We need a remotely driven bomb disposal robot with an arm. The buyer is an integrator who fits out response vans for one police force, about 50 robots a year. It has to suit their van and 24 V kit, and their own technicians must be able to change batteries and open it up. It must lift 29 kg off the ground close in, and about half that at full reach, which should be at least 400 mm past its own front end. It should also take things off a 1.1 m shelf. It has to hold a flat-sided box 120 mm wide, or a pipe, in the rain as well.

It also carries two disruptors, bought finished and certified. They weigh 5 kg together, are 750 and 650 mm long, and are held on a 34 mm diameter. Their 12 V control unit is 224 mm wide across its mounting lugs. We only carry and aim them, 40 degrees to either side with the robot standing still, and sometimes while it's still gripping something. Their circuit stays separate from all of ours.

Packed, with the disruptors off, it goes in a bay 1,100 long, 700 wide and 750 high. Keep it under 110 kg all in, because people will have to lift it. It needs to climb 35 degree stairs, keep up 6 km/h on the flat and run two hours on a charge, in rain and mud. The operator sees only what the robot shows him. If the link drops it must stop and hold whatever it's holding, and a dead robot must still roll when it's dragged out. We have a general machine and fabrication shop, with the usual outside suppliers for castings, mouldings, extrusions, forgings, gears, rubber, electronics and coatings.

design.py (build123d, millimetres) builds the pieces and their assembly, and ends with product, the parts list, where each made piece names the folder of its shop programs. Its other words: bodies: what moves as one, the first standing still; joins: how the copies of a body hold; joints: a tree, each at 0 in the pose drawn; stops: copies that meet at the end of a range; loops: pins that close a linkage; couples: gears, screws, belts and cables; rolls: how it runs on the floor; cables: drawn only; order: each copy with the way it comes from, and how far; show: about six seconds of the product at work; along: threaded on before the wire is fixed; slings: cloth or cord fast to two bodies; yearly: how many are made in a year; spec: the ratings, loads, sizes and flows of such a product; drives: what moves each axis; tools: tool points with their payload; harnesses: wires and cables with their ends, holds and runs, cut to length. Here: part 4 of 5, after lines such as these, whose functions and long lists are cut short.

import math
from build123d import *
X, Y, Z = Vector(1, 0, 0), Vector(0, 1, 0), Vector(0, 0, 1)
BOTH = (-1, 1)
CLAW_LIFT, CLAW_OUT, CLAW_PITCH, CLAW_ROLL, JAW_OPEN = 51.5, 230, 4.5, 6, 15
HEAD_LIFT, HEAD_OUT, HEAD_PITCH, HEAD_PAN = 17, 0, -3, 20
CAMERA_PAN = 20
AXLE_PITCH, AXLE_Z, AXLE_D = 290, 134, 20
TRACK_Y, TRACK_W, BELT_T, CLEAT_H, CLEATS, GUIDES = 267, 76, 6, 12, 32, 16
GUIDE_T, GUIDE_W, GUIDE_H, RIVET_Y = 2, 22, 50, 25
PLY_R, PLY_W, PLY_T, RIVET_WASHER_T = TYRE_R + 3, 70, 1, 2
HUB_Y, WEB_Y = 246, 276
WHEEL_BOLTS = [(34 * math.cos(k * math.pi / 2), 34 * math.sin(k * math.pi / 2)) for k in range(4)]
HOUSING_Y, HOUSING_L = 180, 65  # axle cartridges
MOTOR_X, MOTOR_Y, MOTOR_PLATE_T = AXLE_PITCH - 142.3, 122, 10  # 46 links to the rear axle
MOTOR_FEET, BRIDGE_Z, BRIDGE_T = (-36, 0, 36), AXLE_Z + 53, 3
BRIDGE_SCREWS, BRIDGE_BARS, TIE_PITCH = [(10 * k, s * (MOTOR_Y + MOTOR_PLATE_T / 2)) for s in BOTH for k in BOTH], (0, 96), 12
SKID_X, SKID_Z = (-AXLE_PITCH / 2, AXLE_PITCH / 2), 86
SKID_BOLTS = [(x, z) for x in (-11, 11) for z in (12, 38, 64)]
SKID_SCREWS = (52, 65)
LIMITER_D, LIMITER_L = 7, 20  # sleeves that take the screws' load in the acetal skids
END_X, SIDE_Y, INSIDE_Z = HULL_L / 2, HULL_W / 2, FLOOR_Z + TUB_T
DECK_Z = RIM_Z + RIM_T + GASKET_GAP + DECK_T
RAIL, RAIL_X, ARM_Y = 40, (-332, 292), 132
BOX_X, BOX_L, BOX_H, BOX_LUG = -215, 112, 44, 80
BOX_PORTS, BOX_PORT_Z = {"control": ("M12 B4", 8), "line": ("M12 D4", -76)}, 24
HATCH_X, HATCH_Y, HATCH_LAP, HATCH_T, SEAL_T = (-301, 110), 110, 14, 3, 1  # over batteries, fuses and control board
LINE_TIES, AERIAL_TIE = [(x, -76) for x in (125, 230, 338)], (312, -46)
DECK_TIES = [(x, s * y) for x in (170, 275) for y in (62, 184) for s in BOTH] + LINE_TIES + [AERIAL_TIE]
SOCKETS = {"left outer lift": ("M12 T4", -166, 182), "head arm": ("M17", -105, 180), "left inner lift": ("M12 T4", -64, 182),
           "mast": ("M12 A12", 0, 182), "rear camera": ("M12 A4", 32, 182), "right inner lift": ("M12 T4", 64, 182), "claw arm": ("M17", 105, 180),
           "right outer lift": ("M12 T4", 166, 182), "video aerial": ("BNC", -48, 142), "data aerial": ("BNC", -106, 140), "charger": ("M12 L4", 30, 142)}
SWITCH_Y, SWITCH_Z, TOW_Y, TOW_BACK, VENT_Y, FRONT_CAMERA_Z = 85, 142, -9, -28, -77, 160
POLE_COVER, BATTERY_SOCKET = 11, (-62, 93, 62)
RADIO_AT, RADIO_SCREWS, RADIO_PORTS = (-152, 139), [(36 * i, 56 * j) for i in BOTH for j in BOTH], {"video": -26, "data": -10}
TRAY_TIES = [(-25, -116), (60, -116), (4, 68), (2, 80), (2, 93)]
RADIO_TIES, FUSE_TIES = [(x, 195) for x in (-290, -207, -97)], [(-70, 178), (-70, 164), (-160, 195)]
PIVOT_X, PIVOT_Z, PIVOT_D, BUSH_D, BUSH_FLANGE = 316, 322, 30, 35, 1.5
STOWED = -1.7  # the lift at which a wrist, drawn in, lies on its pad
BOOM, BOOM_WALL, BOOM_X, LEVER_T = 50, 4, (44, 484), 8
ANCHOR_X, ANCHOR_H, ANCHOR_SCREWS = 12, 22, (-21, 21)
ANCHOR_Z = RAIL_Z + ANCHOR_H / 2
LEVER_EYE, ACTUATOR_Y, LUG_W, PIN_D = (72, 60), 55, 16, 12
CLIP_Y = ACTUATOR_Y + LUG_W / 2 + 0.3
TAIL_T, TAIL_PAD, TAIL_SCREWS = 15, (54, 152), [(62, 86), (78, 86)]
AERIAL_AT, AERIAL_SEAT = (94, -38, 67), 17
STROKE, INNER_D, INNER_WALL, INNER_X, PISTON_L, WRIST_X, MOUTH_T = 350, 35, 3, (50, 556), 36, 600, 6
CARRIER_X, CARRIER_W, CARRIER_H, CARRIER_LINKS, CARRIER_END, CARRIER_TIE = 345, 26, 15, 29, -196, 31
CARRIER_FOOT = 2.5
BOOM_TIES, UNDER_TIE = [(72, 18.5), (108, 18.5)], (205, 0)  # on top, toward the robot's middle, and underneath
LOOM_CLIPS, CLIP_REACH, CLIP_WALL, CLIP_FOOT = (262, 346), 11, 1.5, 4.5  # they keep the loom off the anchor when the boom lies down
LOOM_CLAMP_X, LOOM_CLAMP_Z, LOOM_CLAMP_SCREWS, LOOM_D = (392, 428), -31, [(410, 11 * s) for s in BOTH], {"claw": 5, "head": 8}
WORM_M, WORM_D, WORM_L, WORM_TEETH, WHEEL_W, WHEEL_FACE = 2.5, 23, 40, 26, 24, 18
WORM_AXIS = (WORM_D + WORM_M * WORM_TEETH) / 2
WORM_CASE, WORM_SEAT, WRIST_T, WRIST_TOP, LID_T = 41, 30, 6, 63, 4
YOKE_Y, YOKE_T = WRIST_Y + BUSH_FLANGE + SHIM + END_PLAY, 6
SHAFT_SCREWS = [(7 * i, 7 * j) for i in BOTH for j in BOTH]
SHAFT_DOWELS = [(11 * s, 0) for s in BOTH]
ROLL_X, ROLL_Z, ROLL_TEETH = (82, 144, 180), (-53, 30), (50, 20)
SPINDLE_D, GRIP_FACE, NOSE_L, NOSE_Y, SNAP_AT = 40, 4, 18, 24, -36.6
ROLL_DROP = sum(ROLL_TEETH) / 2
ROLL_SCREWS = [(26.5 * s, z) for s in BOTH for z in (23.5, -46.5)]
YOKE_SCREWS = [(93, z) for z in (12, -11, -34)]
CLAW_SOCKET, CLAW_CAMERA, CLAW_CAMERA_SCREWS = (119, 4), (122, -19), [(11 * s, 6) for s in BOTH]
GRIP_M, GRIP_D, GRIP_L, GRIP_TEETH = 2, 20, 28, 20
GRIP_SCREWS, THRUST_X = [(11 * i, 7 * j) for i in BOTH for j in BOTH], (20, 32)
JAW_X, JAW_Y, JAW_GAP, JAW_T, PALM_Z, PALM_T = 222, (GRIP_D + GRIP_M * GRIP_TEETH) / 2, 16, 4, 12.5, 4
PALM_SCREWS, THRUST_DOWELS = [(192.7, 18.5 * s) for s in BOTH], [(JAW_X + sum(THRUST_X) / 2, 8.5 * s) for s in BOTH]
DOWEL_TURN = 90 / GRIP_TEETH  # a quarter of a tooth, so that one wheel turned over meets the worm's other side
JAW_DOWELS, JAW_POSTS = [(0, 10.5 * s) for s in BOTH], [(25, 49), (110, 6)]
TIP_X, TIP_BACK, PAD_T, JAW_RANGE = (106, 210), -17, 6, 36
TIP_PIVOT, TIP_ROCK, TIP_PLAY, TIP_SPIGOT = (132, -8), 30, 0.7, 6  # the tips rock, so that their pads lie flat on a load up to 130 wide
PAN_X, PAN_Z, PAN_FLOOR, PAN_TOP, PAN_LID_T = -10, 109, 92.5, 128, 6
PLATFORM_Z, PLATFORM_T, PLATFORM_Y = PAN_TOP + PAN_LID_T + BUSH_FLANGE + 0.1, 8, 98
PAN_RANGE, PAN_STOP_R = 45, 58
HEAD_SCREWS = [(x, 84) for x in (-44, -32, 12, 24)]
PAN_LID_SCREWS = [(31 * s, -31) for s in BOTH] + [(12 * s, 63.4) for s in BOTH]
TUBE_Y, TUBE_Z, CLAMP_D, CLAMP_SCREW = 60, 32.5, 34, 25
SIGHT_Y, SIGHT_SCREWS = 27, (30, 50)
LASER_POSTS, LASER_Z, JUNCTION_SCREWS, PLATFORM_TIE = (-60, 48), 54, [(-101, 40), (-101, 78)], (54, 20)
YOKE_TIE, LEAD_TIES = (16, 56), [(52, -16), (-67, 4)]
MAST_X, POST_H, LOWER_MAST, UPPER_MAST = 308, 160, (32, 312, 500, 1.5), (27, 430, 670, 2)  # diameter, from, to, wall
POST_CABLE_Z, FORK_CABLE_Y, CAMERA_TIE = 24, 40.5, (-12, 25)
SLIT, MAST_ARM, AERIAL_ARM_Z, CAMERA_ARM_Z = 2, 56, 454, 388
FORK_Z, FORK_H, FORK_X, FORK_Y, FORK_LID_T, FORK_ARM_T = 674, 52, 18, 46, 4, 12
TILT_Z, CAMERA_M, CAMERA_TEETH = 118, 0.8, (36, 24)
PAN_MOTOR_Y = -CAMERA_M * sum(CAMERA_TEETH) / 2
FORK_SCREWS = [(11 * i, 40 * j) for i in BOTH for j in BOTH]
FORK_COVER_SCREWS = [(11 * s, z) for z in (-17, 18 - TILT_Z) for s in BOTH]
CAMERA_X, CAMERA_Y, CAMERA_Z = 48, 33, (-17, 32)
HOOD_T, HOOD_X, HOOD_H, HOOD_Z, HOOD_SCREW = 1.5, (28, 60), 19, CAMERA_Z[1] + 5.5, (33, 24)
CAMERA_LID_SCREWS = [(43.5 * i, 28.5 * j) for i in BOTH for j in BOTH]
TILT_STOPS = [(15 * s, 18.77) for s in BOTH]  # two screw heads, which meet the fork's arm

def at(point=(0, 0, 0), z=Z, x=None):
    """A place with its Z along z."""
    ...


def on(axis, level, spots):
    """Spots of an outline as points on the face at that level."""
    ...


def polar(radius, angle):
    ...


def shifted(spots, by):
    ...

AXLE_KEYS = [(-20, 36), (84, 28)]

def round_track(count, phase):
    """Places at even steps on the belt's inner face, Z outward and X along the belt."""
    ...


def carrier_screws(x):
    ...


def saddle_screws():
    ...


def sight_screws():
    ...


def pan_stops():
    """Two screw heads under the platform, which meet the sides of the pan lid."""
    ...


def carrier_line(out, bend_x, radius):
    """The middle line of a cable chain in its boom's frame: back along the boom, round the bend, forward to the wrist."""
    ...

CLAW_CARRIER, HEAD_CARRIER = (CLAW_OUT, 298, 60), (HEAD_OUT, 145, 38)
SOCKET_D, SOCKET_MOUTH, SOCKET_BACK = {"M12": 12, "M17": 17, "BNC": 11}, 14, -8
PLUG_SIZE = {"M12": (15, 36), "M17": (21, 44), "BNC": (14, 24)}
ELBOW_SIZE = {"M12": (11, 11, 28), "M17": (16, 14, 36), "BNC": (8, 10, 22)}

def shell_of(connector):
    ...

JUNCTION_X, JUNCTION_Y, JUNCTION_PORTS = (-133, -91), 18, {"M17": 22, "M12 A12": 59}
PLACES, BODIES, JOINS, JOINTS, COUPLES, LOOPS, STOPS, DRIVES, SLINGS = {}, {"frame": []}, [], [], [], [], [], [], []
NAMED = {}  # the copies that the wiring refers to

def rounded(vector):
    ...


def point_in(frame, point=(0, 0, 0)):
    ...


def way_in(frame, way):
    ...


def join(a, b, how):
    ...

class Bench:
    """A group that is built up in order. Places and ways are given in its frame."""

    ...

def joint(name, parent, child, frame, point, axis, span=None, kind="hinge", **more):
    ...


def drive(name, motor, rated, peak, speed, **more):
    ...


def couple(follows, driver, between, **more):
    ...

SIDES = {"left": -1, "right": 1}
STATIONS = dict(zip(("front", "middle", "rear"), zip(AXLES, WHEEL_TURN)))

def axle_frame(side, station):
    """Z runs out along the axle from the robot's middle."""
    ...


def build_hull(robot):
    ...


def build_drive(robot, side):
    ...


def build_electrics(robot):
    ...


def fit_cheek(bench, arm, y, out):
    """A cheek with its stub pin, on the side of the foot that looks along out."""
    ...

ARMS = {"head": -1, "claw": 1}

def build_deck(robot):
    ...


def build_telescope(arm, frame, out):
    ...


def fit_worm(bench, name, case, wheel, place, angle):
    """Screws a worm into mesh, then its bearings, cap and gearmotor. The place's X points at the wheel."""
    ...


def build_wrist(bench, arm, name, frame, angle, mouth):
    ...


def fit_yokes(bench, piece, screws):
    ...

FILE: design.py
def hang_on_wrist(arm_bench, tool, way):
    view = arm_bench.within(tool.frame, tool.body)
    view.take(tool, way, 130)
    for s in BOTH:
        view.dowels("Dowel 4x12", on(Y, s * (YOKE_Y - 6), SHAFT_DOWELS), Y * s, NAMED[tool.body])
        view.screws("Cap screw M5x16", on(Y, s * (YOKE_Y + YOKE_T), SHAFT_SCREWS), Y * s)


def build_jaw(side, frame):
    body, rocker, pivot = side + " jaw", side + " tip", Pos(*TIP_PIVOT)
    jaw, tip = Bench(body, body, frame), Bench(rocker, rocker, frame * pivot * Rot(0, 0, -JAW_OPEN) * pivot.inverse())
    shoe = tip.put("Jaw tip")
    join(shoe, tip.put("Jaw pad", way=-Y, travel=20), "glue")
    wheel = jaw.put("Jaw wheel", Rot(0, 90 + 90 * SIDES[side], 0) * Rot(0, 0, -90 - DOWEL_TURN))
    jaw.dowels("Dowel 4x24", on(Z, -12, JAW_DOWELS), Z, wheel)
    for s in BOTH:
        face = s * (JAW_GAP / 2 + JAW_T)
        plate = jaw.put("Jaw plate", Pos(0, 0, min(face, s * JAW_GAP / 2)), Z * s, 20)
        if s < 0:
            jaw.each("Jaw post", [Pos(p) for p in on(Z, -JAW_GAP / 2, JAW_POSTS)])
            jaw.put("Tip pin", pivot)
            jaw.put("Wave washer", pivot * Pos(0, 0, -JAW_GAP / 2), Z, 30)
            jaw.take(tip, Z, 40)
            washer = jaw.put("Wave washer", pivot * Pos(0, 0, JAW_GAP / 2 - TIP_PLAY), Z, 30)
        jaw.screws("Button screw M4x10", on(Z, face, [*JAW_POSTS, TIP_PIVOT]), Z * s)
    span = [JAW_OPEN - TIP_ROCK, JAW_OPEN]
    joint(rocker, body, rocker, frame, pivot.position, Z, span, holds_by=[washer, shoe])
    STOPS.extend({"joint": rocker, "at": angle, "between": [shoe, plate]} for angle in span)
    return jaw, wheel, plate


def tips_at(angle):
    return {side + " tip": angle for side in SIDES}


def build_claw(arm_bench, frame):
    body, rolled = "claw yoke", frame * Rot(CLAW_ROLL, 0, 0)
    back, middle, front = ROLL_X
    along = lambda x, z=0: at((x, 0, z), X)
    spin = Rot(0, 0, -GRIP_TEETH * (JAW_OPEN - DOWEL_TURN))
    palm = Bench("palm", "palm", rolled)
    spindle = palm.put("Roll spindle", along(front))
    motor_face = along(front + GRIP_FACE)
    grip_motor = palm.unit([("Grip motor", motor_face, None), ("Grip motor shaft", motor_face * spin, "grip worm")], -X, 90)
    palm.screws("Cap screw M3x16", on(X, front + NOSE_L - 4, GRIP_SCREWS), X)
    palm.put("Thrust washer", along(front + NOSE_L), X, 30, "grip worm")
    worm = palm.put("Grip worm", along(JAW_X) * spin, X, 30, "grip worm")
    thrust = JAW_X + THRUST_X[0]
    palm.unit([("Thrust bearing shaft race", along(thrust - 4.1), "grip worm"), ("Thrust bearing housing race", along(thrust - 2), None)], X, 30)
    block = palm.put("Thrust block", way=X, travel=30)
    claw = Bench("claw", body, frame)
    head = claw.put("Roll head")
    for x, way in ((front - 7, X), (middle + 10, -X)):
        inner, outer = claw.bearing(71808, along(x), way, 30, "palm", body)
        join(inner, spindle, "press")
        join(outer, head, "press")
    claw.take(palm, X, 100)
    gear = claw.put("Roll gear", at((middle + 1, 0, 0), X, -Z), -X, 60, "palm")
    join(gear, spindle, "press")
    join(claw.put("Snap ring", along(front + SNAP_AT + 0.05), -X, 60, "palm"), spindle, "snap")
    box, mesh = Bench("roll housing", body, frame), at((0, 0, -ROLL_DROP), X, Z) * Rot(0, 0, 180 / ROLL_TEETH[1])
    box.put("Roll housing")
    roll_motor = box.unit([("Roll motor", along(middle - 5, -ROLL_DROP), None), ("Roll motor shaft", mesh * Pos(0, 0, middle - 5), "roll pinion")], -X, 90)
    box.screws("Sunk screw M3x10", [(middle, 11 * s, -ROLL_DROP) for s in BOTH], X)
    pinion = box.put("Roll pinion", mesh * Pos(0, 0, middle + 0.5), X, 20, "roll pinion")
    join(pinion, roll_motor[1], "glue")  # keyed hubs slide on the gearmotors' shafts, with retaining compound
    NAMED["claw socket"] = box.put("Socket M12 A8", at(on(Y, YOKE_Y, [CLAW_SOCKET])[0], Y), Y, 30)
    box.put("Claw camera", at(on(Y, -YOKE_Y, [CLAW_CAMERA])[0], -Y), -Y, 30)
    box.screws("Button screw M4x12", on(Y, -YOKE_Y - 4, shifted(CLAW_CAMERA_SCREWS, CLAW_CAMERA)), -Y)
    claw.take(box, -X, 70)
    claw.screws("Cap screw M5x40", on(X, front - 7, ROLL_SCREWS), X)
    ring = claw.unit([("Claw slip ring", along(back), None), ("Claw slip ring rotor", along(back + 2.1), "palm")], -X, 40)
    join(ring[1], grip_motor[0], "glue")
    claw.put("Roll gasket", Pos(back, 0, 0), -X, 30)
    claw.put("Roll cover", Pos(back - SEAL_T, 0, 0), -X, 30)
    claw.screws("Button screw M3x8", on(X, back - SEAL_T - 2, ROLL_SCREWS + [(9 * s, 0) for s in BOTH]), -X)
    hand = claw.within(rolled, "palm")
    for s in BOTH:
        face = s * (PALM_Z + PALM_T)
        hand.put("Palm plate", Pos(0, 0, min(face, s * PALM_Z)), Z * s, 60)
        hand.screws("Button screw M6x16", on(Z, face, PALM_SCREWS), Z * s)
    hand.dowels("Dowel 6x32", on(Z, -16, THRUST_DOWELS), Z, block)
    joint("claw roll", body, "palm", frame, (front - 10, 0, 0), X)
    joint("roll motor", body, "roll pinion", frame, (middle, 0, -ROLL_DROP), X)
    joint("grip worm", "palm", "grip worm", frame, (JAW_X, 0, 0), X)
    wheels = []
    for side, name in (("left", "grip"), ("right", "right jaw")):
        pivot = rolled * Rot(90 + 90 * SIDES[side], 0, 0) * Pos(JAW_X, JAW_Y, 0)
        jaw, wheel, plate = build_jaw(side, pivot * Rot(0, 0, JAW_OPEN))
        view = claw.within(pivot, "palm")
        view.take(jaw, Y, 60)
        view.put("Jaw pin", travel=50)
        view.each("Clip 6", [at((0, 0, s * (PALM_Z + PALM_T + 0.1)), Z * s, -Y) for s in BOTH], Y, 25)
        joint(name, "palm", jaw.body, pivot, (0, 0, 0), Z, [-JAW_OPEN, JAW_RANGE - JAW_OPEN], after=tips_at(JAW_OPEN))  # closing, the tips push each other straight
        STOPS.append({"joint": name, "at": JAW_RANGE - JAW_OPEN, "between": [plate, spindle]})
        wheels.append(wheel)
    couple("roll motor", "claw roll", [pinion, gear], ratio=-ROLL_TEETH[0] / ROLL_TEETH[1])
    couple("grip worm", "grip", [worm, wheels[0]], ratio=-GRIP_TEETH)
    couple("right jaw", "grip worm", [wheels[1], worm], ratio=-1 / GRIP_TEETH)
    drive("claw roll", roll_motor, 11, 15, 60)  # 4.5 N m (6.2 peak) at 26 rpm, 50:20; the lock on its shaft holds it without power
    # For each jaw: half of 8 N m (10 peak) at 18 rpm through a 20:1 worm of 50 %. The claw closes up to its current limit and the motor's lock
    # keeps that squeeze: 379 N at each tip's pivot, so that wet pads (friction 0.4) hold 303 N and dry ones (0.7) 530 N
    drive("grip", grip_motor, 40, 50, 5)
    fit_yokes(claw, "Claw yoke", YOKE_SCREWS)
    hang_on_wrist(arm_bench, claw, X)
    return point_in(rolled, (JAW_X + sum(TIP_X) / 2, 0, 0))


def build_head(arm_bench, frame):
    body, axis = "head yoke", frame * Pos(PAN_X, 0, 0)
    head = Bench("head", body, frame)
    case = head.within(axis)
    housing = case.put("Pan housing")
    join(case.put("Pivot bush", Pos(0, 0, PAN_FLOOR)), housing, "press")
    shaft = Bench("pan shaft", "platform", axis * Pos(0, 0, PAN_Z) * Rot(0, 0, 90 + HEAD_PAN))
    spindle = shaft.put("Pan shaft")
    shaft.put("Key 8x7x22", Pos(PIVOT_D / 2 - 4, 0, 0), X, 20)
    wheel = shaft.put("Worm wheel")
    shaft.put("Pan spacer", Pos(0, 0, WHEEL_W / 2))
    case.take(shaft, Z, 60)
    lid = Bench("pan lid", body, axis * Pos(0, 0, PAN_TOP))
    plate = lid.put("Pan lid")
    join(lid.put("Pivot bush", Pos(0, 0, PAN_LID_T)), plate, "press")
    case.take(lid, Z, 30)
    case.screws("Sunk screw M4x12", on(Z, PAN_TOP + PAN_LID_T, PAN_LID_SCREWS), Z)
    joint("head pan", body, "platform", axis, (0, 0, PAN_Z), Z, [s * PAN_RANGE - HEAD_PAN for s in BOTH])
    fit_worm(case, "head pan", housing, wheel, at((0, WORM_AXIS, PAN_Z), X, -Y), HEAD_PAN)
    fit_yokes(head, "Head yoke", HEAD_SCREWS)
    head.put("Junction box", Pos(0, YOKE_Y + YOKE_T, 0), Y, 40)
    head.screws("Cap screw M4x30", on(Y, YOKE_Y + YOKE_T + 24, JUNCTION_SCREWS), Y)
    head.tie("yoke tie", on(Y, -YOKE_Y - YOKE_T, [YOKE_TIE])[0], -Y, Z)
    top = Bench("platform", "platform", axis * Pos(0, 0, PLATFORM_Z) * Rot(0, 0, HEAD_PAN))
    top.put("Platform")
    for s, stop in zip(BOTH, top.screws("Cap screw M5x8", on(Z, 0, pan_stops()), -Z)):
        STOPS.append({"joint": "head pan", "at": s * PAN_RANGE - HEAD_PAN, "between": [stop, plate]})
    top.each("Saddle", [Pos(0, s * TUBE_Y, PLATFORM_T + TUBE_Z) for s in BOTH])
    top.screws("Sunk screw M6x16", on(Z, 0, saddle_screws()), -Z)
    top.each("Sight camera", [Pos(0, s * TUBE_Y + SIGHT_Y, PLATFORM_T) for s in BOTH])
    top.screws("Sunk screw M4x16", on(Z, 0, sight_screws()), -Z)
    top.tie("platform tie", (*PLATFORM_TIE, PLATFORM_T), Z)
    for spot in LEAD_TIES:
        top.tie(spot, (*spot, PLATFORM_T), Z)
    sight, bolts = Bench("laser", "platform", top.frame * Pos(0, -PLATFORM_Y, 0)), [x + 6 * s for x in LASER_POSTS for s in BOTH]
    sight.put("Laser", Pos(0, -4, 0))
    sight.each("Laser bracket", [Pos(x, 0, 0) for x in LASER_POSTS], Y)
    sight.screws("Button screw M4x10", [(x, 0, LASER_Z) for x in bolts], Y)
    top.take(sight, -Y)
    top.screws("Button screw M4x12", [(x, -PLATFORM_Y - 4, PLATFORM_T / 2) for x in bolts], -Y)
    head.take(top)
    view = head.within(top.frame, "platform")
    view.dowels("Dowel 4x12", on(Z, -6, SHAFT_DOWELS), Z, spindle)
    view.screws("Cap screw M5x18", on(Z, PLATFORM_T, SHAFT_SCREWS), Z)
    hang_on_wrist(arm_bench, head, Z)
    return top.frame


def arm_frame(arm, lift):
    return Pos(PIVOT_X, ARMS[arm] * ARM_Y, PIVOT_Z) * Rot(0, 0, 180) * Rot(0, -lift, 0)


def actuator_line(lift):
    """Length and slope of the lift actuators at that angle of the boom."""
    reach = Vector(point_in(arm_frame("claw", lift), (LEVER_EYE[0], 0, LEVER_EYE[1]))) - Vector(ANCHOR_X, ARM_Y, ANCHOR_Z)
    return reach.length, math.degrees(math.atan2(reach.Z, reach.X))

def mount_arm(robot, arm, bench, lift, top):
    s, boom = ARMS[arm], arm + " boom"
    robot.take(bench, Y * s, 150)
    fit_cheek(robot, arm, s * ARM_Y, s)
    joint(arm + " shoulder", "frame", boom, bench.frame, (0, 0, 0), -Y, [STOWED - lift, top - lift])
    length, slope = actuator_line(lift)
    for side, k in (("outer", s), ("inner", -s)):
        name = f"{arm} {side} actuator"
        view = robot.within(Pos(ANCHOR_X, s * ARM_Y, ANCHOR_Z) * Rot(0, -slope, 0))
        view.put("Eye spacer", at((length, k * (BOOM / 2 + LEVER_T), 0), Y * k), Y * k, 38, boom)
        base = Pos(0, k * ACTUATOR_Y, 0)
        parts = view.unit([(piece, base, name) for piece in ("Actuator motor", "Actuator tube", "Actuator wiper")] + [("Actuator rod", base * Pos(length, 0, 0), name + " rod")], Y * k, 24)
        for x, body in ((0, "frame"), (length, boom)):
            view.put("Clip 9", at((x, k * CLIP_Y, 0), Y * k, -Z), Z, 25, body)
        joint(name + " swing", "frame", name, view.frame, base.position, -Y, [round(actuator_line(top)[1] - slope - 0.3, 1), round(actuator_line(22)[1] - slope + 0.3, 1)])
        joint(name, name, name + " rod", view.frame, base.position + X * 200, X, [round(actuator_line(end)[0] - length + more, 1) for end, more in ((STOWED, -0.2), (top, 0.2))], "slide")
        LOOPS.append({"between": [name + " rod", boom], "at": point_in(view.frame, base.position + X * length), "axis": [0, 1, 0]})
        NAMED[name] = parts[0]
    # Two self-locking actuators of 2.5 kN (2.9 peak) share the load on a lever of 86 with the boom level; one is named for both
    drive(arm + " shoulder", (parts[0], parts[3]), 430, 500, 5)


def build_mast(robot):
    view = robot.within(Pos(MAST_X, 0, 0))
    lower = view.put("Lower mast", Pos(0, 0, LOWER_MAST[1]))
    view.screws("Set screw M6x10", [(-LOWER_MAST[0] / 2 - 10, 0, DECK_Z + POST_H - z) for z in (15, 45)], -X)
    for piece, z, turn, s in (("Rear camera", CAMERA_ARM_Z, 0, -1), ("Video aerial", AERIAL_ARM_Z, 180, 1)):
        arm = Bench(piece.lower(), frame=Pos(MAST_X, 0, z) * Rot(0, 0, turn))
        join(arm.put("Mast arm"), lower, "clamp")
        arm.put(piece, Pos(MAST_ARM, 0, 5 + 5 * s), Z * s, 30)
        arm.put("Thin nut M12", at((MAST_ARM, 0, 5 - 5 * s), -Z * s), -Z * s, 20)
        robot.take(arm, Z, 160)
        robot.within(arm.frame).screws("Cap screw M5x18", [(-27, -10, 5)], -Y)
    frame = Pos(MAST_X, 0, FORK_Z) * Rot(0, 0, 180 + CAMERA_PAN)
    tilt, motor_face = frame * Pos(0, 0, TILT_Z), at((0, 6 - CAMERA_Y, 0), -Y)
    camera = Bench("camera", "camera", tilt)
    case = camera.put("Camera case")
    join(camera.put("Window", at((CAMERA_X - 2.2, 0, 9), X), X, 20), case, "glue")
    rings = camera.bearing(6801, at((0, CAMERA_Y - 5, 0), Y), Y, 20, "fork", "camera")
    join(rings[1], case, "press")
    tilt_motor = camera.unit([("Camera motor", motor_face, None), ("Tilt motor shaft", motor_face, "fork")], path=[Y * 17, Z * 60])
    camera.screws("Sunk screw M3x10", [(9 * s, -CAMERA_Y, 0) for s in BOTH], -Y)
    camera.tie("camera tie", on(Y, CAMERA_Y - 6, [CAMERA_TIE])[0], -Y)
    stops = camera.screws("Cap screw M3x6", on(Y, -CAMERA_Y, TILT_STOPS), -Y)
    camera.put("Camera module")
    camera.screws("Sunk screw M3x8", [(27, 10 * s, CAMERA_Z[0]) for s in BOTH], -Z)
    for s, piece, start in ((1, "Trunnion", CAMERA_Y - 5), (-1, "Tilt hub", CAMERA_Y + 0.5)):
        prong = Bench(piece.lower() + " arm", "fork", tilt)
        plate = prong.put("Fork arm", Pos(0, s * FORK_Y, 0) * Rot(0, 0, 90 - 90 * s))
        pin = prong.put(piece, at((0, s * start, 0), Y * s), -Y * s, 20)
        join(pin, plate, "press")
        join(pin, *((rings[0], "press") if s > 0 else (tilt_motor[1], "glue")))
        if s > 0:
            join(prong.put("Cable bush", at((0, start + 0.5, 0), Y), Y, 20), pin, "press")
        camera.take(prong, Y * s, 30)
    STOPS.extend({"joint": "camera tilt", "at": -90 * s, "between": [stop, plate]} for s, stop in zip(BOTH, stops))
    lid, pan_face = Bench("fork lid", "fork", frame), at((0, PAN_MOTOR_Y, FORK_H - 26), -Z)
    mesh = at(pan_face.position, -Z, Y) * Rot(0, 0, 180 / CAMERA_TEETH[1])
    plate = lid.put("Fork lid", Pos(0, 0, FORK_H))
    join(lid.put("Fork grommet", Pos(0, FORK_CABLE_Y, FORK_H), Z, 10), plate, "press")
    pan_motor = lid.unit([("Camera motor", pan_face, None), ("Pan motor shaft", mesh, "camera pinion")], -Z, 20)
    lid.screws("Sunk screw M3x8", [(9 * s, PAN_MOTOR_Y, FORK_H + FORK_LID_T) for s in BOTH], Z)
    pinion = lid.put("Camera pinion", mesh * Pos(0, 0, 0.5), -Z, 20, "camera pinion")
    join(pinion, pan_motor[1], "glue")
    head = Bench("mast head", "fork", frame)
    base, fixed = head.put("Fork base"), head.within(Pos(MAST_X, 0, FORK_Z), "frame")
    races = [head.bearing(6804, Pos(0, 0, z), way, 60, "frame", "fork") for z, way in ((0, -Z), (10, Z))]
    pan_post = fixed.put("Pan post", way=-Z, travel=40)
    for inner, outer in races:
        join(inner, pan_post, "press")
        join(outer, base, "press")
    gear = head.put("Post gear", at((0, 0, 25), -Z, -Y), Z, 50, "frame")
    join(gear, pan_post, "press")
    ring = head.unit([("Mast slip ring", Pos(0, 0, 27), "frame"), ("Mast slip ring rotor", Pos(0, 0, 15.1), None)], Z, 60)
    join(ring[0], pan_post, "glue")
    head.take(lid, Z, 50)
    head.take(camera, Z, 50)
    head.screws("Cap screw M4x50", on(Z, 14, FORK_SCREWS), -Z)
    for s in BOTH:
        prong = head.within(tilt * Rot(0, 0, 90 - 90 * s))
        prong.put("Fork cover", Pos(0, FORK_Y, 0), Y, 20)
        prong.screws("Button screw M3x5", on(Y, FORK_Y + 1.5, FORK_COVER_SCREWS), Y)
    cover = head.within(tilt, "camera")
    cover.put("Camera gasket", Pos(0, 0, CAMERA_Z[1]))
    cover.put("Camera lid", Pos(0, 0, CAMERA_Z[1] + SEAL_T))
    cover.screws("Sunk screw M3x10", on(Z, CAMERA_Z[1] + SEAL_T + 3, CAMERA_LID_SCREWS), Z)
    cover.put("Sun hood", Pos(0, 0, HOOD_Z))
    for s in BOTH:
        cover.screws("Button screw M3x6", on(Y, s * (CAMERA_Y + HOOD_T), [HOOD_SCREW]), Y * s)
    slider = Bench("upper mast", frame=Pos(MAST_X, 0, 0))
    upper = slider.put("Upper mast", Pos(0, 0, UPPER_MAST[1]))
    join(slider.put("Mast sleeve", Pos(0, 0, UPPER_MAST[1]), -Z, 50), upper, "glue")
    clamp = slider.put("Mast clamp", Pos(0, 0, LOWER_MAST[2]), Z, 200)
    fixed.take(slider, -Z, 60)
    for s in BOTH:
        fixed.screws("Button screw M3x6", [(s * UPPER_MAST[0] / 2, 0, -34)], X * s)
    robot.take(head, Z, 110)
    view.screws("Cap screw M5x18", [(27, -9, LOWER_MAST[2] + 9 * s) for s in BOTH], -Y)
    join(clamp, lower, "clamp")
    join(clamp, upper, "clamp")
    joint("camera pan", "frame", "fork", frame, (0, 0, 8), Z)
    joint("camera pan motor", "fork", "camera pinion", frame, pan_face.position, Z)
    joint("camera tilt", "fork", "camera", tilt, (0, 0, 0), -Y, [-90, 90])
    couple("camera pan motor", "camera pan", [pinion, gear], ratio=CAMERA_TEETH[0] / CAMERA_TEETH[1])
    drive("camera pan", pan_motor, 1.2, 1.8, 40)
    drive("camera tilt", tilt_motor, 0.9, 1.3, 60)
    return frame


def build_wheels(robot, side):
    s = SIDES[side]
    for station in STATIONS:
        view = robot.within(axle_frame(side, station), f"{side} {station} axle")
        view.put("Key 6x6x28", Pos(AXLE_D / 2 - 3.5, 0, HOUSING_Y + AXLE_KEYS[1][0]), X, 15)
        view.put("Hub", Pos(0, 0, HUB_Y), Z, 50)
        view.put("End washer", Pos(0, 0, WEB_Y + 6), Z, 10)
        view.screws("Hex bolt M8x16", [(0, 0, WEB_Y + 8)], Z)
        NAMED[side, station] = view.unit([(piece, Pos(0, 0, TRACK_Y), None) for piece in ("Rim", "Tyre")], Z, 90)[1]
        view.screws("Hex bolt M8x16", on(Z, WEB_Y + 4, WHEEL_BOLTS), Z)
    track = Bench(side + " track", frame=Pos(0, s * TRACK_Y, AXLE_Z))
    join(track.put("Track ply"), track.put("Track", in_place="poured"), "overmould")
    for place in round_track(GUIDES, 0.5):
        view = track.within(track.frame * place)
        guide = view.put("Track guide", way=-Z, travel=15)
        washers = view.each("Rivet washer", [Pos(0, k * RIVET_Y, BELT_T) for k in BOTH], Z, 20)
        for rivet, washer in zip(view.each("Rivet", [Pos(0, k * RIVET_Y, BELT_T + RIVET_WASHER_T) for k in BOTH], Z, 20), washers):
            for held in (guide, washer):
                join(rivet, held, "stake")
    robot.take(track, Y * s, 90)  # drawn over the soft tyres, which are then inflated
    for k, x in enumerate(SKID_X):
        skid = Bench(f"{side} skid {k + 1}", frame=Pos(x, s * SIDE_Y, SKID_Z) * Rot(0, 0, 90 - 90 * s))
        skid.put("Skid post")
        skid.put("Skid", way=-Z)
        seats = [Vector(0, y, -LIMITER_L) for y in SKID_SCREWS]
        skid.each("Limiter M5", [at(seat, -Z) for seat in seats], -Z, 60)
        skid.screws("Cap screw M5x30", [seat - Z for seat in seats], -Z)
        robot.take(skid, path=[Z * 36, Y * 130 * s])
        robot.within(skid.frame).screws("Button screw M5x12", on(Y, 6, SKID_BOLTS), Y)


def finish_outside(robot, platform):
    tail = robot.within(Pos(PIVOT_X, -ARM_Y, DECK_Z))
    tail.put("Aerial bracket", way=-Y)
    tail.screws("Button screw M5x12", on(Y, -TAIL_T / 2 - 3, TAIL_SCREWS), -Y)
    tail.put("Data aerial", Pos(AERIAL_AT), Z, 30)
    tail.put("Thin nut M12", at(Vector(AERIAL_AT) - Z * 3, -Z), -Z, 25)
    for name, (kind, y, z) in SOCKETS.items():
        place = at((END_X + SOCKET_MOUTH, y, z), X, (0, -3, 4) if name == "data aerial" else Z)
        NAMED[name + " plug"] = robot.put("Dust cap" if name == "charger" else "Angled plug " + kind, place, X, 20)
    for kind, z in JUNCTION_PORTS.items():
        NAMED["junction " + kind] = robot.within(PLACES["Junction box"][0], "head yoke").put("Plug " + kind, at((JUNCTION_X[1] + 10, JUNCTION_Y, z), X), X, 20)
    NAMED["claw plug"] = robot.within(CLAW_FRAME, "claw yoke").put("Angled plug M12 A8", at(on(Y, YOKE_Y + SOCKET_MOUTH, [CLAW_SOCKET])[0], Y, -X), Y, 20)
    for name, (kind, y) in BOX_PORTS.items():
        NAMED[f"box {name} plug"] = robot.put("Dust cap" if name == "control" else "Plug " + kind, at((BOX_X + BOX_L / 2 + SOCKET_MOUTH, y, DECK_Z + BOX_PORT_Z), X), X, 20)
    for s, pieces in ((1, ["Long payload"]), (-1, ["Short payload", "Payload nose"])):
        view = robot.within(platform * Pos(0, s * TUBE_Y, PLATFORM_T + TUBE_Z), "platform")
        payload = view.unit([(piece, at(z=X), None) for piece in pieces], Z, 40)[0]
        join(view.put("Clamp cap", travel=40), payload, "clamp")
        view.screws("Cap screw M6x25", [(0, -CLAMP_SCREW, 14)], Z)
        view.put("Clamp knob", Pos(0, CLAMP_SCREW, 14), Z, 35)


def wrist_frame(arm, lift, out):
    return arm_frame(arm, lift) * Pos(WRIST_X + out, 0, 0)


CLAW_FRAME = wrist_frame("claw", CLAW_LIFT, CLAW_OUT) * Rot(0, CLAW_LIFT - CLAW_PITCH, 0)
HEAD_FRAME = wrist_frame("head", HEAD_LIFT, HEAD_OUT) * Rot(0, HEAD_LIFT - HEAD_PITCH, 0)


def build_arm(robot, arm, lift, top, out, wrist, pitch, build_tool, tool_frame):
    bench, mouth = build_telescope(arm, arm_frame(arm, lift), out)
    build_wrist(bench, arm, wrist, wrist_frame(arm, lift, out), pitch - lift, mouth)
    bench.put(arm.capitalize() + " loom clamp", way=-Z, travel=30)
    bench.screws("Cap screw M4x16", on(Z, -BOOM / 2 - 12.5, LOOM_CLAMP_SCREWS), -Z)
    bench.each(arm.capitalize() + " loom clip", [Pos(x, 0, -BOOM / 2) for x in LOOM_CLIPS], -Z, 20)
    bench.screws("Button screw M4x8", [(x, CLIP_REACH, -BOOM / 2 - CLIP_FOOT) for x in LOOM_CLIPS], -Z)
    bench.tie(arm + " under tie", (*UNDER_TIE, -BOOM / 2), -Z)
    bench.tie(arm + " chain tie", (CARRIER_X + CARRIER_TIE, 0, BOOM / 2), Z)
    bench.within(wrist_frame(arm, lift, out), arm + " inner boom").tie(arm + " lid tie", (CARRIER_END + CARRIER_TIE, 0, WRIST_TOP + LID_T), Z)
    carrier = bench.put(arm.capitalize() + " cable chain", travel=60)
    bench.screws("Button screw M3x6", on(Z, BOOM / 2 + CARRIER_FOOT, carrier_screws(CARRIER_X)), Z)
    bench.screws("Button screw M3x6", on(Z, WRIST_TOP + LID_T + CARRIER_FOOT, carrier_screws(WRIST_X + out + CARRIER_END)), Z, arm + " inner boom")
    SLINGS.append([carrier, arm + " boom", arm + " inner boom"])
    tool = build_tool(bench, tool_frame)
    mount_arm(robot, arm, bench, lift, top)
    return tool


ROBOT = Bench("robot")
build_hull(ROBOT)
for hand_side in SIDES:
    build_drive(ROBOT, hand_side)
build_electrics(ROBOT)
build_deck(ROBOT)
FORK_FRAME = build_mast(ROBOT)
GRIP_POINT = build_arm(ROBOT, "claw", CLAW_LIFT, 80, CLAW_OUT, "wrist pitch", CLAW_PITCH, build_claw, CLAW_FRAME)
PLATFORM_FRAME = build_arm(ROBOT, "head", HEAD_LIFT, 70, HEAD_OUT, "head tilt", HEAD_PITCH, build_head, HEAD_FRAME)
for hand_side in SIDES:
    build_wheels(ROBOT, hand_side)
finish_outside(ROBOT, PLATFORM_FRAME)


# ---------------------------------------------------------------- wiring

def pairs(*motors):
    return [f"{motor}_{phase}" for motor in motors for phase in "AB"]


def views(branch, *cameras):
    """A fused 12 V branch, and each camera's coax: its core, then its screen."""
    return ["+12V_" + branch, "GND"] + [f"{part}_{camera}" for camera in cameras or [branch] for part in ("VIDEO", "SCREEN")]


def net_of(pin):
    """Screens meet the ground on the control board only."""
    return "GND" if pin.startswith("SCREEN") else pin


# The nets on each plug of the control board, from pin 1
PINS = {"arm supply": ["GND", "+24V_ARM"], "logic": ["+24V_LOGIC", "+24V_LOGIC", "COIL", "+24V_ARM"],  # the last is a test pin, with no wire in the robot
        "claw arm": pairs("CLAW_OUT", "WRIST", "ROLL", "GRIP") + views("CLAW"),
        "head arm": pairs("HEAD_OUT", "TILT", "PAN") + views("HEAD", "SIGHT1", "SIGHT2") + ["RANGE"],
        "lifts": pairs("CLAW_LIFT1", "CLAW_LIFT2", "HEAD_LIFT1", "HEAD_LIFT2"), "mast": pairs("CAM_PAN", "CAM_TILT") + views("MAST") + ["ZOOM"],
        "traction": ["LEFT_PWM", "LEFT_WAY", "RIGHT_PWM", "RIGHT_WAY", "ENABLE", "SENSE", "TOWING", "GND", "BRAKE_FEED", "BRAKE_COIL"],
        "rear camera": views("REAR"), "front camera": views("FRONT") + ["MICROPHONE", "SPEAKER"],
        "radio": views("RADIO") + ["RADIO_TX", "RADIO_RX", "RUN", "MICROPHONE", "SPEAKER"]}
# Reference, kind, x, y and angle on the board; no two are alike
CONTROL_PLUGS = {"arm supply": ("J1", "XT30", 16, 66, 0), "logic": ("J2", "MicroFit4", -18, 65, 0), "claw arm": ("J3", "MicroFit12", 74, 48, 90),
                 "lifts": ("J4", "MicroFit8", 74, 18, 90), "mast": ("J5", "MicroFit10", 74, -17, 90), "head arm": ("J6", "MicroFit14", 74, -47, 90),
                 "traction": ("J7", "XH10", 60, 68, 0), "rear camera": ("J8", "XH4", 68, -68, 0),
                 "front camera": ("J10", "XH6", -80, 22, 90), "radio": ("J11", "XH9", -80, -22, 90)}
PHASES = {"U": 38, "V": 68, "W": 98}  # how far each bridge and its terminal stand from the drive board's middle
DRIVE_PLUGS = {name: f"J{k}" for k, name in enumerate(["+24V", "GND", "arm supply", "traction", "tow", *(f"{side} {part}" for side in SIDES for part in (*PHASES, "sensors")), "resistor"], 1)}
TOW_PINS, RESISTOR_PINS = ["TOWING", "GND"], ["+24V", "CHOPPED"]


def sensor_pins(side):
    return ["+5V", "GND", *(f"{side.upper()}_HALL_{phase}" for phase in PHASES), "BRAKE_FEED", "BRAKE_COIL"]


# Supply: two 12 V 20 Ah batteries in series; the master switch breaks their minus and so stops everything.
#   +24V        slow 70 A fuse, contactor and AWG6 -> drive board: two brushless track motors on three BTN8982TA each, with their Hall sensors.
#               24 A each, 32 A on stairs (64 A in all); the board limits each to 50 A for 5 s and then to 32 A.
#               Its chopper holds the rail under 31 V when a full battery can't take the braking current, through the resistor on the floor
#   +24V_ARM    12 A fuse on the drive board -> control board: a DRV8245 each for the four lift actuators, both telescopes, wrist pitch (3 A)
#               and grip (1.3 A), a DRV8251A each for head tilt, head pan, roll (1 A), camera pan and tilt (0.1 A); two axes run at a time.
#               The axes are driven by sight; the processor reads every current, and cuts an axis that stalls or reaches its stop
#   +24V_LOGIC  3 A fuse -> contactor coil, both brakes (0.4 A each), 5 V, 12 V for the radio alone, and 12 V with a resettable fuse for
#               each branch to the six cameras and the laser. The ZOOM line sets the mast camera's zoom and focus
# Stop: the console's stop button or a lost link opens the radio's RUN contact, which cuts the coils of contactor and brakes whatever the
#   processor does; screws and the gearmotors' locks hold the arms. The tow knob pulls both brakes off by Bowden cables, with no
#   power, and its contact keeps the contactor open.
# The payloads hang on the payload box alone, by screened leads that share no plug and no net with the rest.
# No wire runs between the box and the robot: its control port is capped, and kept for a supply and a link of its own.
HARNESSES = []
COLOURS = ["red", "black", "orange", "brown", "yellow", "green", "blue", "violet", "white", "grey", "pink", "turquoise", "tan"]
AMPS = {"CLAW_LIFT": 3, "HEAD_LIFT": 3, "CLAW_OUT": 2.9, "HEAD_OUT": 2.9, "WRIST": 2.9, "TILT": 1.1, "PAN": 0.8, "ROLL": 1, "GRIP": 1.3, "CAM": 0.1,
        "+12V": 0.7, "GND": 0.7, "BRAKE": 0.8, "TOW": 0.8}


def place_of(copy):
    piece, _, number = copy.rpartition("-")
    return PLACES[piece][int(number) - 1]


def end(copy, point, out, by="lead", frame=None, row=None, **more):
    """A wire's end on a copy, in that copy's own frame unless another is given."""
    frame = frame or place_of(copy)
    return {"on": copy, "by": by, "at": point_in(frame, point), "out": way_in(frame, out), **({"row": way_in(frame, row)} if row else {}), **more}


def ring(copy, point, out, stud):
    return end(copy, point, out, "ring M5", row=stud)


def control(plug):
    return {"board": "Control board-1", "ref": CONTROL_PLUGS[plug][0]}


def traction(plug, **more):
    return {"board": "Drive board-1", "ref": DRIVE_PLUGS[plug], **more}


def behind(socket, count=2):
    """The solder cups on the back of a panel socket."""
    copy = NAMED[socket + " socket"]
    cups = {str(k + 1): point_in(place_of(copy), polar(1.5 + 0.3 * count, k * math.tau / count) + Z * SOCKET_BACK) for k in range(count)}
    return end(copy, (0, 0, SOCKET_BACK), -Z, "solder", pins=cups)


def plugged(plug, socket, pins, **more):
    kind = shell_of(plug)
    _, rise, length = ELBOW_SIZE[kind]
    leaves = ((0, 0, PLUG_SIZE[kind][1]), Z) if plug.startswith("Plug") else ((length, 0, rise), X)
    return end(socket, *leaves, f"{kind} {pins}".strip(), place_of(plug), drawn=plug, **more)


def rear_plug(name, pins="", **more):
    return plugged(NAMED[name + " plug"], NAMED[name + " socket"], pins, keyed="coded for its job; the ties keep it from the other sockets of its coding", **more)


def box_plug(name):
    return plugged(NAMED[f"box {name} plug"], "Payload box-1", 4, keyed="coded B for the control, D for the line")


def tie(name, d):
    mount = place_of(NAMED[name])
    return {"tie": NAMED[name], "at": point_in(mount, (0, 0, 5.6 + d / 2)), "along": way_in(mount, X)}


def bridge(d, *places):
    """Ties on the bridge's front and rear bar, so many holes from its middle."""
    return {name: {"tie": "Motor bridge-1", "at": [MOTOR_X + x, k * TIE_PITCH, BRIDGE_Z + BRIDGE_T + d / 2], "along": [1, 0, 0]} for name, x, k in zip(("bridge", "bar"), BRIDGE_BARS, places)}


def glued(copy, frame, point, along):
    return {"by": "glue", "on": copy, "at": point_in(frame, point), "along": way_in(frame, along)}


def grommet(copy, length):
    return {"by": copy, "at": point_in(place_of(copy), (0, 0, length / 2)), "along": way_in(place_of(copy), Z)}


def via(frame, *points):
    return [point_in(frame, p) for p in points]


def fan(source, nets, targets, colour=None, coax=True):
    """Wires and coax from the pins of one end to the pins of the same nets on the others. In the arm looms the wires are black, and numbered."""
    wires, cables = [], []
    for target, wanted in targets.items():
        for k, net in enumerate(wanted):
            pin = k if wanted == nets else nets.index(net)
            amps = next((a for start, a in AMPS.items() if net.startswith(start)), 0.02)
            if coax and net.startswith("VIDEO"):
                cores = [[name, str(pin + n), str(k + n), shade, amps] for n, name, shade in ((1, net, "white"), (2, "GND", "black"))]
                cables.append({"kind": "coax 75 ohm, flexible", "d": 1.4, "from": source, "to": target, "cores": cores})
            elif not (coax and net.startswith("SCREEN")):
                wires.append([net_of(net), f"{source}.{pin + 1}", f"{target}.{k + 1}", f"AWG{22 if amps > 1.5 else 26} flex {colour or COLOURS[pin]}", amps])
    return {"wires": wires, "cables": cables}


def cable(kind, d, nets, amps):
    return [{"kind": kind, "d": d, "from": "plug", "to": "unit", "cores": [[net_of(net), str(k + 1), str(k + 1), COLOURS[k], amps] for k, net in enumerate(nets)]}]


def payload_pairs(source, targets):
    """A screened pair for each payload, to an end and its first pin."""
    return [{"kind": "2x0.14 screened robot cable", "d": 3.7, "from": source, "to": target,
             "cores": [[net, str(2 * k + n + 1), str(first + n), COLOURS[n], 0.5] for n, net in enumerate(pairs(f"PAYLOAD{k + 1}"))]} for k, (target, first) in enumerate(targets)]


COAX = [{"kind": "coax RG316", "d": 2.5, "from": "plug", "to": "unit", "amps": 0.2}]
LIFTS = {"right outer lift": "CLAW_LIFT1", "right inner lift": "CLAW_LIFT2", "left inner lift": "HEAD_LIFT1", "left outer lift": "HEAD_LIFT2"}


def harness(name, ends, runs, holds=None, cover=None, **more):
    HARNESSES.append({"name": name.capitalize(), "ends": ends, "holds": holds or {}, "runs": [{"via": run, "cover": cover} if cover and isinstance(run, list) else run for run in runs], **more})


def wire_power():
    pack = lambda k: end(f"Battery-{k}", BATTERY_SOCKET, Z, "SB50", row=X, amps=120, keyed="the two packs are alike")  # 120 A with its AWG6 contacts
    main = lambda net, a, b, colour: [net, a, b, "AWG6 silicone " + colour, 64]
    lug = lambda name, out: traction(name, by="ring M5", out=rounded(out), row=rounded(Z))
    harness("batteries", {"front": pack(1), "rear": pack(2), "fuse": ring("Fuse block-1", (-21, 0, 18), (-3, 2, 0), Z), "switch": ring("Master switch-1", (13, 0, -26), Y, -Z)},
            [["front", 112, [-228, 92, 191], "fuse"], ["front", 125, [-225, 112, 195], "link", 125, [-92, 108, 195], "rear"],
             ["rear", 102, [-42, 88, 186], "tray", 150, "bridge", 97, "bar", 98, [295, 98, 188], "switch"]],
            {"link": tie(FUSE_TIES[2], 7.3), "tray": tie(TRAY_TIES[4], 7.3), **bridge(7.3, 8, 8)},
            wires=[main("BATTERY+", "front.1", "fuse.1", "red"), main("MIDDLE", "front.2", "rear.1", "blue"), main("BATTERY-", "rear.2", "switch.1", "black")], after="@tray")
    harness("fused feed", {"a": ring("Fuse block-1", (21, 0, 18), -Y, Z), "b": ring("Contactor-1", (-11, 0, 48), -X, Z)},
            [["a", 112, [-105, 114, 92], "floor", 95, "b"]], {"floor": tie("floor tie", 7.2)}, wires=[main("FUSED", "a.1", "b.1", "red")], after="@tray")
    harness("brake resistor", {"board": traction("resistor"), "resistor": end("Brake resistor-1", (4, -12, 14), (0, -1, 2), row=X)}, [["resistor", 70, [204, -2, 116], "board"]],
            wires=[[net, f"board.{k}", f"resistor.{k}", "AWG18 silicone white", 5.5] for k, net in enumerate(RESISTOR_PINS, 1)], after="Battery-2")
    harness("main supply", {"plus": ring("Contactor-1", (11, 0, 48), (3, -2, 0), Z), "board": lug("+24V", -X)},
            [["plus", 130, [90, 106, 140], [108, 108, 188], "bridge", 102, "bar", 175, [272, 72, 178], [262, 30, 140], [248, 11, 110], "board"]],
            bridge(7.3, 9, 7), wires=[main("+24V", "plus.1", "board.1", "red")], after="@tray")
    harness("main return", {"minus": ring("Master switch-1", (-13, 0, -26), -X, -Z), "board": lug("GND", X)}, [["minus", 130, [316, 20, 136], [314, -10, 110], "board"]],
            wires=[main("GND", "minus.1", "board.1", "black")], after="@tray")
    for side, s in SIDES.items():
        frame, motor = Pos(MOTOR_X, 0, AXLE_Z) * Rot(0, -10, 0), NAMED[side + " drive"]
        for k, (phase, y) in enumerate(PHASES.items()):
            harness(f"{side} motor {phase}", {"board": lug(f"{side} {phase}", (3, 0, 1)), "motor": end(motor, (49, (34 + 13 * k) * s, 0), X, frame=frame)},
                    [["board", (120, 120, 130)[k], [246, (0.6 * y + 14) * s, 122], "motor"]], wires=[[f"{side.upper()}_{phase}", "board.1", "motor.1", "AWG10 silicone " + COLOURS[4 + k], 32]], after="Battery-2")
        ends = {"board": traction(side + " sensors", keyed="each reaches only its own side"), "motor": end(motor, (38, 14 * s, 0), X, frame=frame, row=Y)}
        harness(side + " sensors and brake", ends, [["board", 185, [270, 70 * s, 150], [225, 20 * s, 156], "motor"]], cover="braid", **fan("board", sensor_pins(side), {"motor": sensor_pins(side)}), after="Battery-2")
    harness("tow switch", {"board": traction("tow"), "switch": end("Tow switch-1", (-6.75, 0, TOW_BACK + 6), -X, row=Z)}, [["board", 110, [296, -66, 132], "switch"]], cover="twisted",
            **fan("board", TOW_PINS, {"switch": TOW_PINS}), after="Battery-2")
    harness("arm supply", {"board": control("arm supply"), "fuse": traction("arm supply")}, [["board", 160, [50, 62, 198], "bridge", 110, "bar", 125, [274, 34, 178], "fuse"]], bridge(5, 5, 1), "twisted",
            wires=[[net, f"board.{k + 1}", f"fuse.{k + 1}", "AWG16 silicone " + COLOURS[1 - k], 11] for k, net in enumerate(PINS["arm supply"])], after="@tray")
    harness("logic supply", {"board": control("logic"), "fuse": end("Fuse block-1", (30, 12, 12), X), "coil": end("Contactor-1", (0, -21, 30), -Y, row=X)},
            [["board", 85, [-23, 56, 198], "fork", 130, [30, 74, 170], [54, 80, 150], "coil"], ["board", 145, [-24, 70, 199], [-36, 116, 192], "wall", 44, "fuse"]],
            {"fork": tie(TRAY_TIES[2], 3), "wall": tie(FUSE_TIES[0], 2)},
            wires=[["+24V_LOGIC", "board.1", "fuse.1", "AWG22 red", 2.1], ["+24V_LOGIC", "board.2", "coil.1", "AWG22 orange", 0.13], ["COIL", "board.3", "coil.2", "AWG22 brown", 0.13]], after="@tray")
    harness("charger", {"socket": behind("charger"), "fuse": end("Fuse block-1", (30, 0, 12), X), "minus": ring("Master switch-1", (13, 0, -29), -Y, -Z)},
            [["fuse", 44, "wall", 92, "tray", 158, [80, 70, 192], "bridge", 110, "bar", 120, "socket"], ["minus", 125, [312, 70, 108], [318, 40, 128], "socket"]],
            {**bridge(2, 7, 4), "tray": tie(TRAY_TIES[3], 2), "wall": tie(FUSE_TIES[1], 2)},
            wires=[["CHARGE", "fuse.1", "socket.1", "AWG20 red", 3], ["BATTERY-", "minus.1", "socket.2", "AWG20 black", 3]], after="@tray")


def wire_hull():
    for name, ties, lengths in (("claw arm", (6, 2, 6), (95, 114, 108)), ("mast", (4, -3, -1), (95, 102, 102)), ("head arm", (6, -5, -7), (97, 102, 104)),
                                ("rear camera", (3, -7, -2), (100, 122, 120))):
        harness(name + " loom", {"board": control(name), "socket": behind(name, len(PINS[name]))}, [["board", lengths[0], "bridge", lengths[1], "bar", lengths[2], "socket"]],
                bridge(*ties), "braid", **fan("board", PINS[name], {"socket": PINS[name]}), after="@tray")
    legs = dict(zip(LIFTS, ((9, 170, 122), (3, 114, 106), (-5, 114, 101), (-9, 148, 122))))
    harness("lift loom", {"board": control("lifts"), **{name: behind(name) for name in LIFTS}}, [["board", 95, "bridge"]] + [["bridge", a, name + " tie", b, name] for name, (_, a, b) in legs.items()],
            {**bridge(6, -1), **{name + " tie": bridge(3, 0, leg[0])["bar"] for name, leg in legs.items()}}, "twisted",
            **fan("board", PINS["lifts"], {name: pairs(motor) for name, motor in LIFTS.items()}), after="@tray")
    harness("traction signals", {"board": control("traction"), "driver": traction("traction")}, [["board", 110, "bridge", 100, "bar", 130, [280, 62, 170], "driver"]], bridge(4, 4, 5), "braid",
            **fan("board", PINS["traction"], {"driver": PINS["traction"]}), after="@tray")
    harness("front camera", {"board": control("front camera"), "camera": end("Front camera-1", (0, 0, SOCKET_BACK), -Z, row=X)},
            [["camera", 160, [-320, -28, 168], [-316, -100, 190], "front", 83, "middle", 110, "rear", 175, [-66, -98, 198], [-64, -40, 199], "board"]],
            {name: tie(spot, 3.5) for name, spot in zip(("front", "middle", "rear"), RADIO_TIES)}, "braid", **fan("board", PINS["front camera"], {"camera": PINS["front camera"]}), after="@tray")
    harness("radio", {"board": control("radio"), "radio": end("Radio-1", (43, -41, 14), X, row=Z)}, [["radio", 115, [-84, -98, 186], [-84, -68, 196], "board"]], cover="braid",
            **fan("board", PINS["radio"], {"radio": PINS["radio"]}), after="@tray")
    ends = {name: end("Radio-1", (51, y, 14), X, "SMA", keyed="reverse polarity for video") for name, y in RADIO_PORTS.items()}
    harness("aerial feeds", {**ends, **{name + " wall": behind(name + " aerial") for name in RADIO_PORTS}},
            [["video", 62, "front"], ["data", 64, "front"], ["front", 87, "rear", 105, "bridge", 100, "bar"], ["bar", 130, "video wall"], ["bar", 120, "data wall"]],
            {"front": tie(TRAY_TIES[0], 4.5), "rear": tie(TRAY_TIES[1], 4.5), **bridge(4.5, -9, -8)}, cables=[{**COAX[0], "from": name, "to": name + " wall"} for name in RADIO_PORTS], after="@tray")


def wire_deck():
    for name, motor in LIFTS.items():
        side, where, _ = name.split()
        s, y = SIDES[side], 184 if where == "outer" else 62
        actuator = NAMED[f"{'claw' if s > 0 else 'head'} {where} actuator"]
        past = [132, [355, 180 * s, 232], [316, 185 * s, 221]] if where == "outer" else [120, [355, 64 * s, 232]]
        harness(name, {"plug": rear_plug(name, 4), "unit": end(actuator, (103, 0, -21), (1, 0, -1))}, [["plug", *past, "rear", 105, "front", 112, "unit"]],
                {"rear": tie((275, y * s), 5), "front": tie((170, y * s), 5)}, cables=cable("2x0.5 robot cable", 5, pairs(motor), 3))
    harness("rear camera", {"plug": rear_plug("rear camera", 4, fitted_in_place=True), "unit": end("Rear camera-1", (0, 0, 18), Z)}, [["plug", 265, [368, 38, 390], [365, 20, 426], "unit"]],
            cables=cable("camera cable, coax 75 ohm with two cores", 3.5, PINS["rear camera"], 0.1))
    harness("video aerial", {"plug": rear_plug("video aerial", fitted_in_place=True), "unit": end("Video aerial-1", (0, 0, -18), -Z)}, [["plug", 110, [364, -48, 212], "deck", 270, [276, -38, 240], [258, -12, 340], "unit"]],
            {"deck": tie(DECK_TIES[-1], 2.5)}, cables=COAX)
    harness("data aerial", {"plug": rear_plug("data aerial"), "unit": end("Data aerial-1", (0, 0, -18), -Z)}, [["plug", 135, "unit"]], cables=COAX)


def wire_arm(arm, lift, chain, shoulder_loop, tool_plug, round_wrist, line=({}, [], {}, [])):
    """One unbroken loom from the hull to the tool; line is the ends, runs, holds and cables of a second line that goes along with it."""
    s, nets, d, boom, wrist = ARMS[arm], PINS[arm + " arm"], LOOM_D[arm], arm_frame(arm, lift), wrist_frame(arm, lift, chain[0])
    ends = {"plug": rear_plug(arm + " arm", 17), "boom motor": end(NAMED[arm + " boom motor"], (0, 0, -90), -Z, row=Y), "tool": tool_plug,
            "wrist motor": end(NAMED[("wrist pitch" if arm == "claw" else "head tilt") + " motor"], (-94, 9, WORM_AXIS + 12), (-2, 2, 4), "solder", frame=wrist, row=X)}
    holds = {**{f"tie {k}": tie(f"{arm} boom tie {k}", d + 1) for k in range(len(BOOM_TIES))}, **{name: tie(f"{arm} {name} tie", d + 0.5) for name in ("under", "chain", "lid")},
             **{f"clip {k}": {"by": f"{arm.capitalize()} loom clip-{k + 1}", "at": point_in(boom, (x, 0, -(BOOM + d) / 2 - CLIP_WALL)), "along": way_in(boom, X)} for k, x in enumerate(LOOM_CLIPS)},
             "clamp": {"by": arm.capitalize() + " loom clamp-1", "at": point_in(boom, (sum(LOOM_CLAMP_X) / 2, 0, LOOM_CLAMP_Z)), "along": way_in(boom, X)},
             "side": tie(arm + " side tie", 5)}
    middle = Plane.XZ * carrier_line(*chain)
    runs = [["plug", shoulder_loop, [382, 111 * s, 300], "tie 0", 36, "tie 1", 148, *via(boom, (140, 28 * s, 24), (155, 31 * s, 0), (170, 26 * s, -28)),
             "under", 57.5, "clip 0", 84.1, "clip 1", 64.2, "clamp", 174, *via(boom, (450, -22 * s, -31), (450, -37 * s, -4), (424, -30 * s, 24), (402, -8 * s, 34)), "chain"],
            ["tie 1", 142, *via(boom, (132, 29 * s, 22), (146, 28 * s, -14), (157, 14 * s, -38)), "boom motor"],
            {"via": ["chain", round(middle.length) + 2 * CARRIER_TIE, *via(boom, *(middle @ (k / CARRIER_LINKS) for k in range(CARRIER_LINKS + 1))), "lid"]},
            ["lid", 188, *via(wrist, (-152, 12, 76), (-156, 31, 71), (-166, 37, 44), (-163, 38, 10), (-142, 39, -16)), "side", *round_wrist, "tool"],
            ["lid", 86, *via(wrist, (-112, 14, 76)), "wrist motor"]]
    leads = fan("plug", nets, {"boom motor": nets[:2], "wrist motor": nets[2:4], "tool": nets[4:]}, "black")
    harness(arm + " arm", {**ends, **line[0]}, runs + line[1], {**holds, **line[2]}, "sleeve", wires=leads["wires"], cables=leads["cables"] + line[3])


def payload_line():
    wrist, top, level = wrist_frame("head", HEAD_LIFT, HEAD_OUT), PLATFORM_FRAME, PLATFORM_T + TUBE_Z
    ends = {name: end(name.capitalize() + " payload-1", (x, s * (TUBE_Y - 9), level), -Y * s, "M8 3", top, keyed="each reaches only its own payload")
            for name, x, s in (("long", -205, 1), ("short", -146, -1))}
    mounts = {**{f"deck {k}": spot for k, spot in enumerate(LINE_TIES)}, "left": "line side tie", "yoke": "yoke tie", "front": LEAD_TIES[0], "rear": LEAD_TIES[1]}
    runs = [["box", 245, "deck 0", 105, "deck 1", 108, "deck 2", 287, [392, -80, 270], [362, -100, 345], "tie 0"],
            ["lid", 188, *via(wrist, (-144, -16, 77), (-144, -40, 66), (-156, -48, 36), (-155, -45, 4), (-134, -41, -14)), "left", 220, *via(HEAD_FRAME, (-10, -52, -38), (40, -54, -5)), "yoke",
             230, *via(HEAD_FRAME, (50, -56, 96), (108, -30, 120)), "front", 125, *via(top, (0, 0, 19)), "rear", 165, "long"], ["rear", 100, "short"]]
    return {"box": box_plug("line"), **ends}, runs, {name: tie(mount, 7.4) for name, mount in mounts.items()}, payload_pairs("box", [("long", 1), ("short", 1)])


def wire_claw():
    nets, own = PINS["claw arm"][4:], lambda copy, point, out, row=X: end(copy, point, out, frame=CLAW_FRAME, row=row)
    wire_arm("claw", CLAW_LIFT, CLAW_CARRIER, 255, plugged(NAMED["claw plug"], NAMED["claw socket"], 8, fitted_in_place=True), [210, *via(CLAW_FRAME, (0, 56, 0))])
    ends = {"socket": behind("claw", len(nets)), "roll": own("Roll motor-1", (90, 11.6, -28.1), (0, 6, 3.6)),
            "ring": {**own("Claw slip ring-1", (86, 12, 0), Y), "after": "Claw slip ring-1"}, "camera": own("Claw camera-1", (CLAW_CAMERA[0], -YOKE_Y - SOCKET_BACK, CLAW_CAMERA[1]), Y, Z)}
    harness("claw", ends, [["socket", 19, "wall", 41, "roll"], ["wall", 23, "ring"], ["wall", 110, *via(CLAW_FRAME, (92, 14, 19), (93, -14, 19), (104, -21, 0)), "camera"]],
            {"wall": glued("Roll housing-1", CLAW_FRAME, (103, 22, 2), -X)}, **fan("socket", nets, {"roll": nets[:2], "ring": nets[2:4], "camera": nets[4:]}, coax=False), after="Claw camera-1")
    harness("grip motor", {"ring": own("Claw slip ring rotor-1", (91, 0, 5), Z, Y), "motor": own("Grip motor-1", (98, 0, 12), -X, Y)}, [["ring", 12, "motor"]],
            **fan("ring", nets[2:4], {"motor": nets[2:4]}), after="Claw slip ring-1")
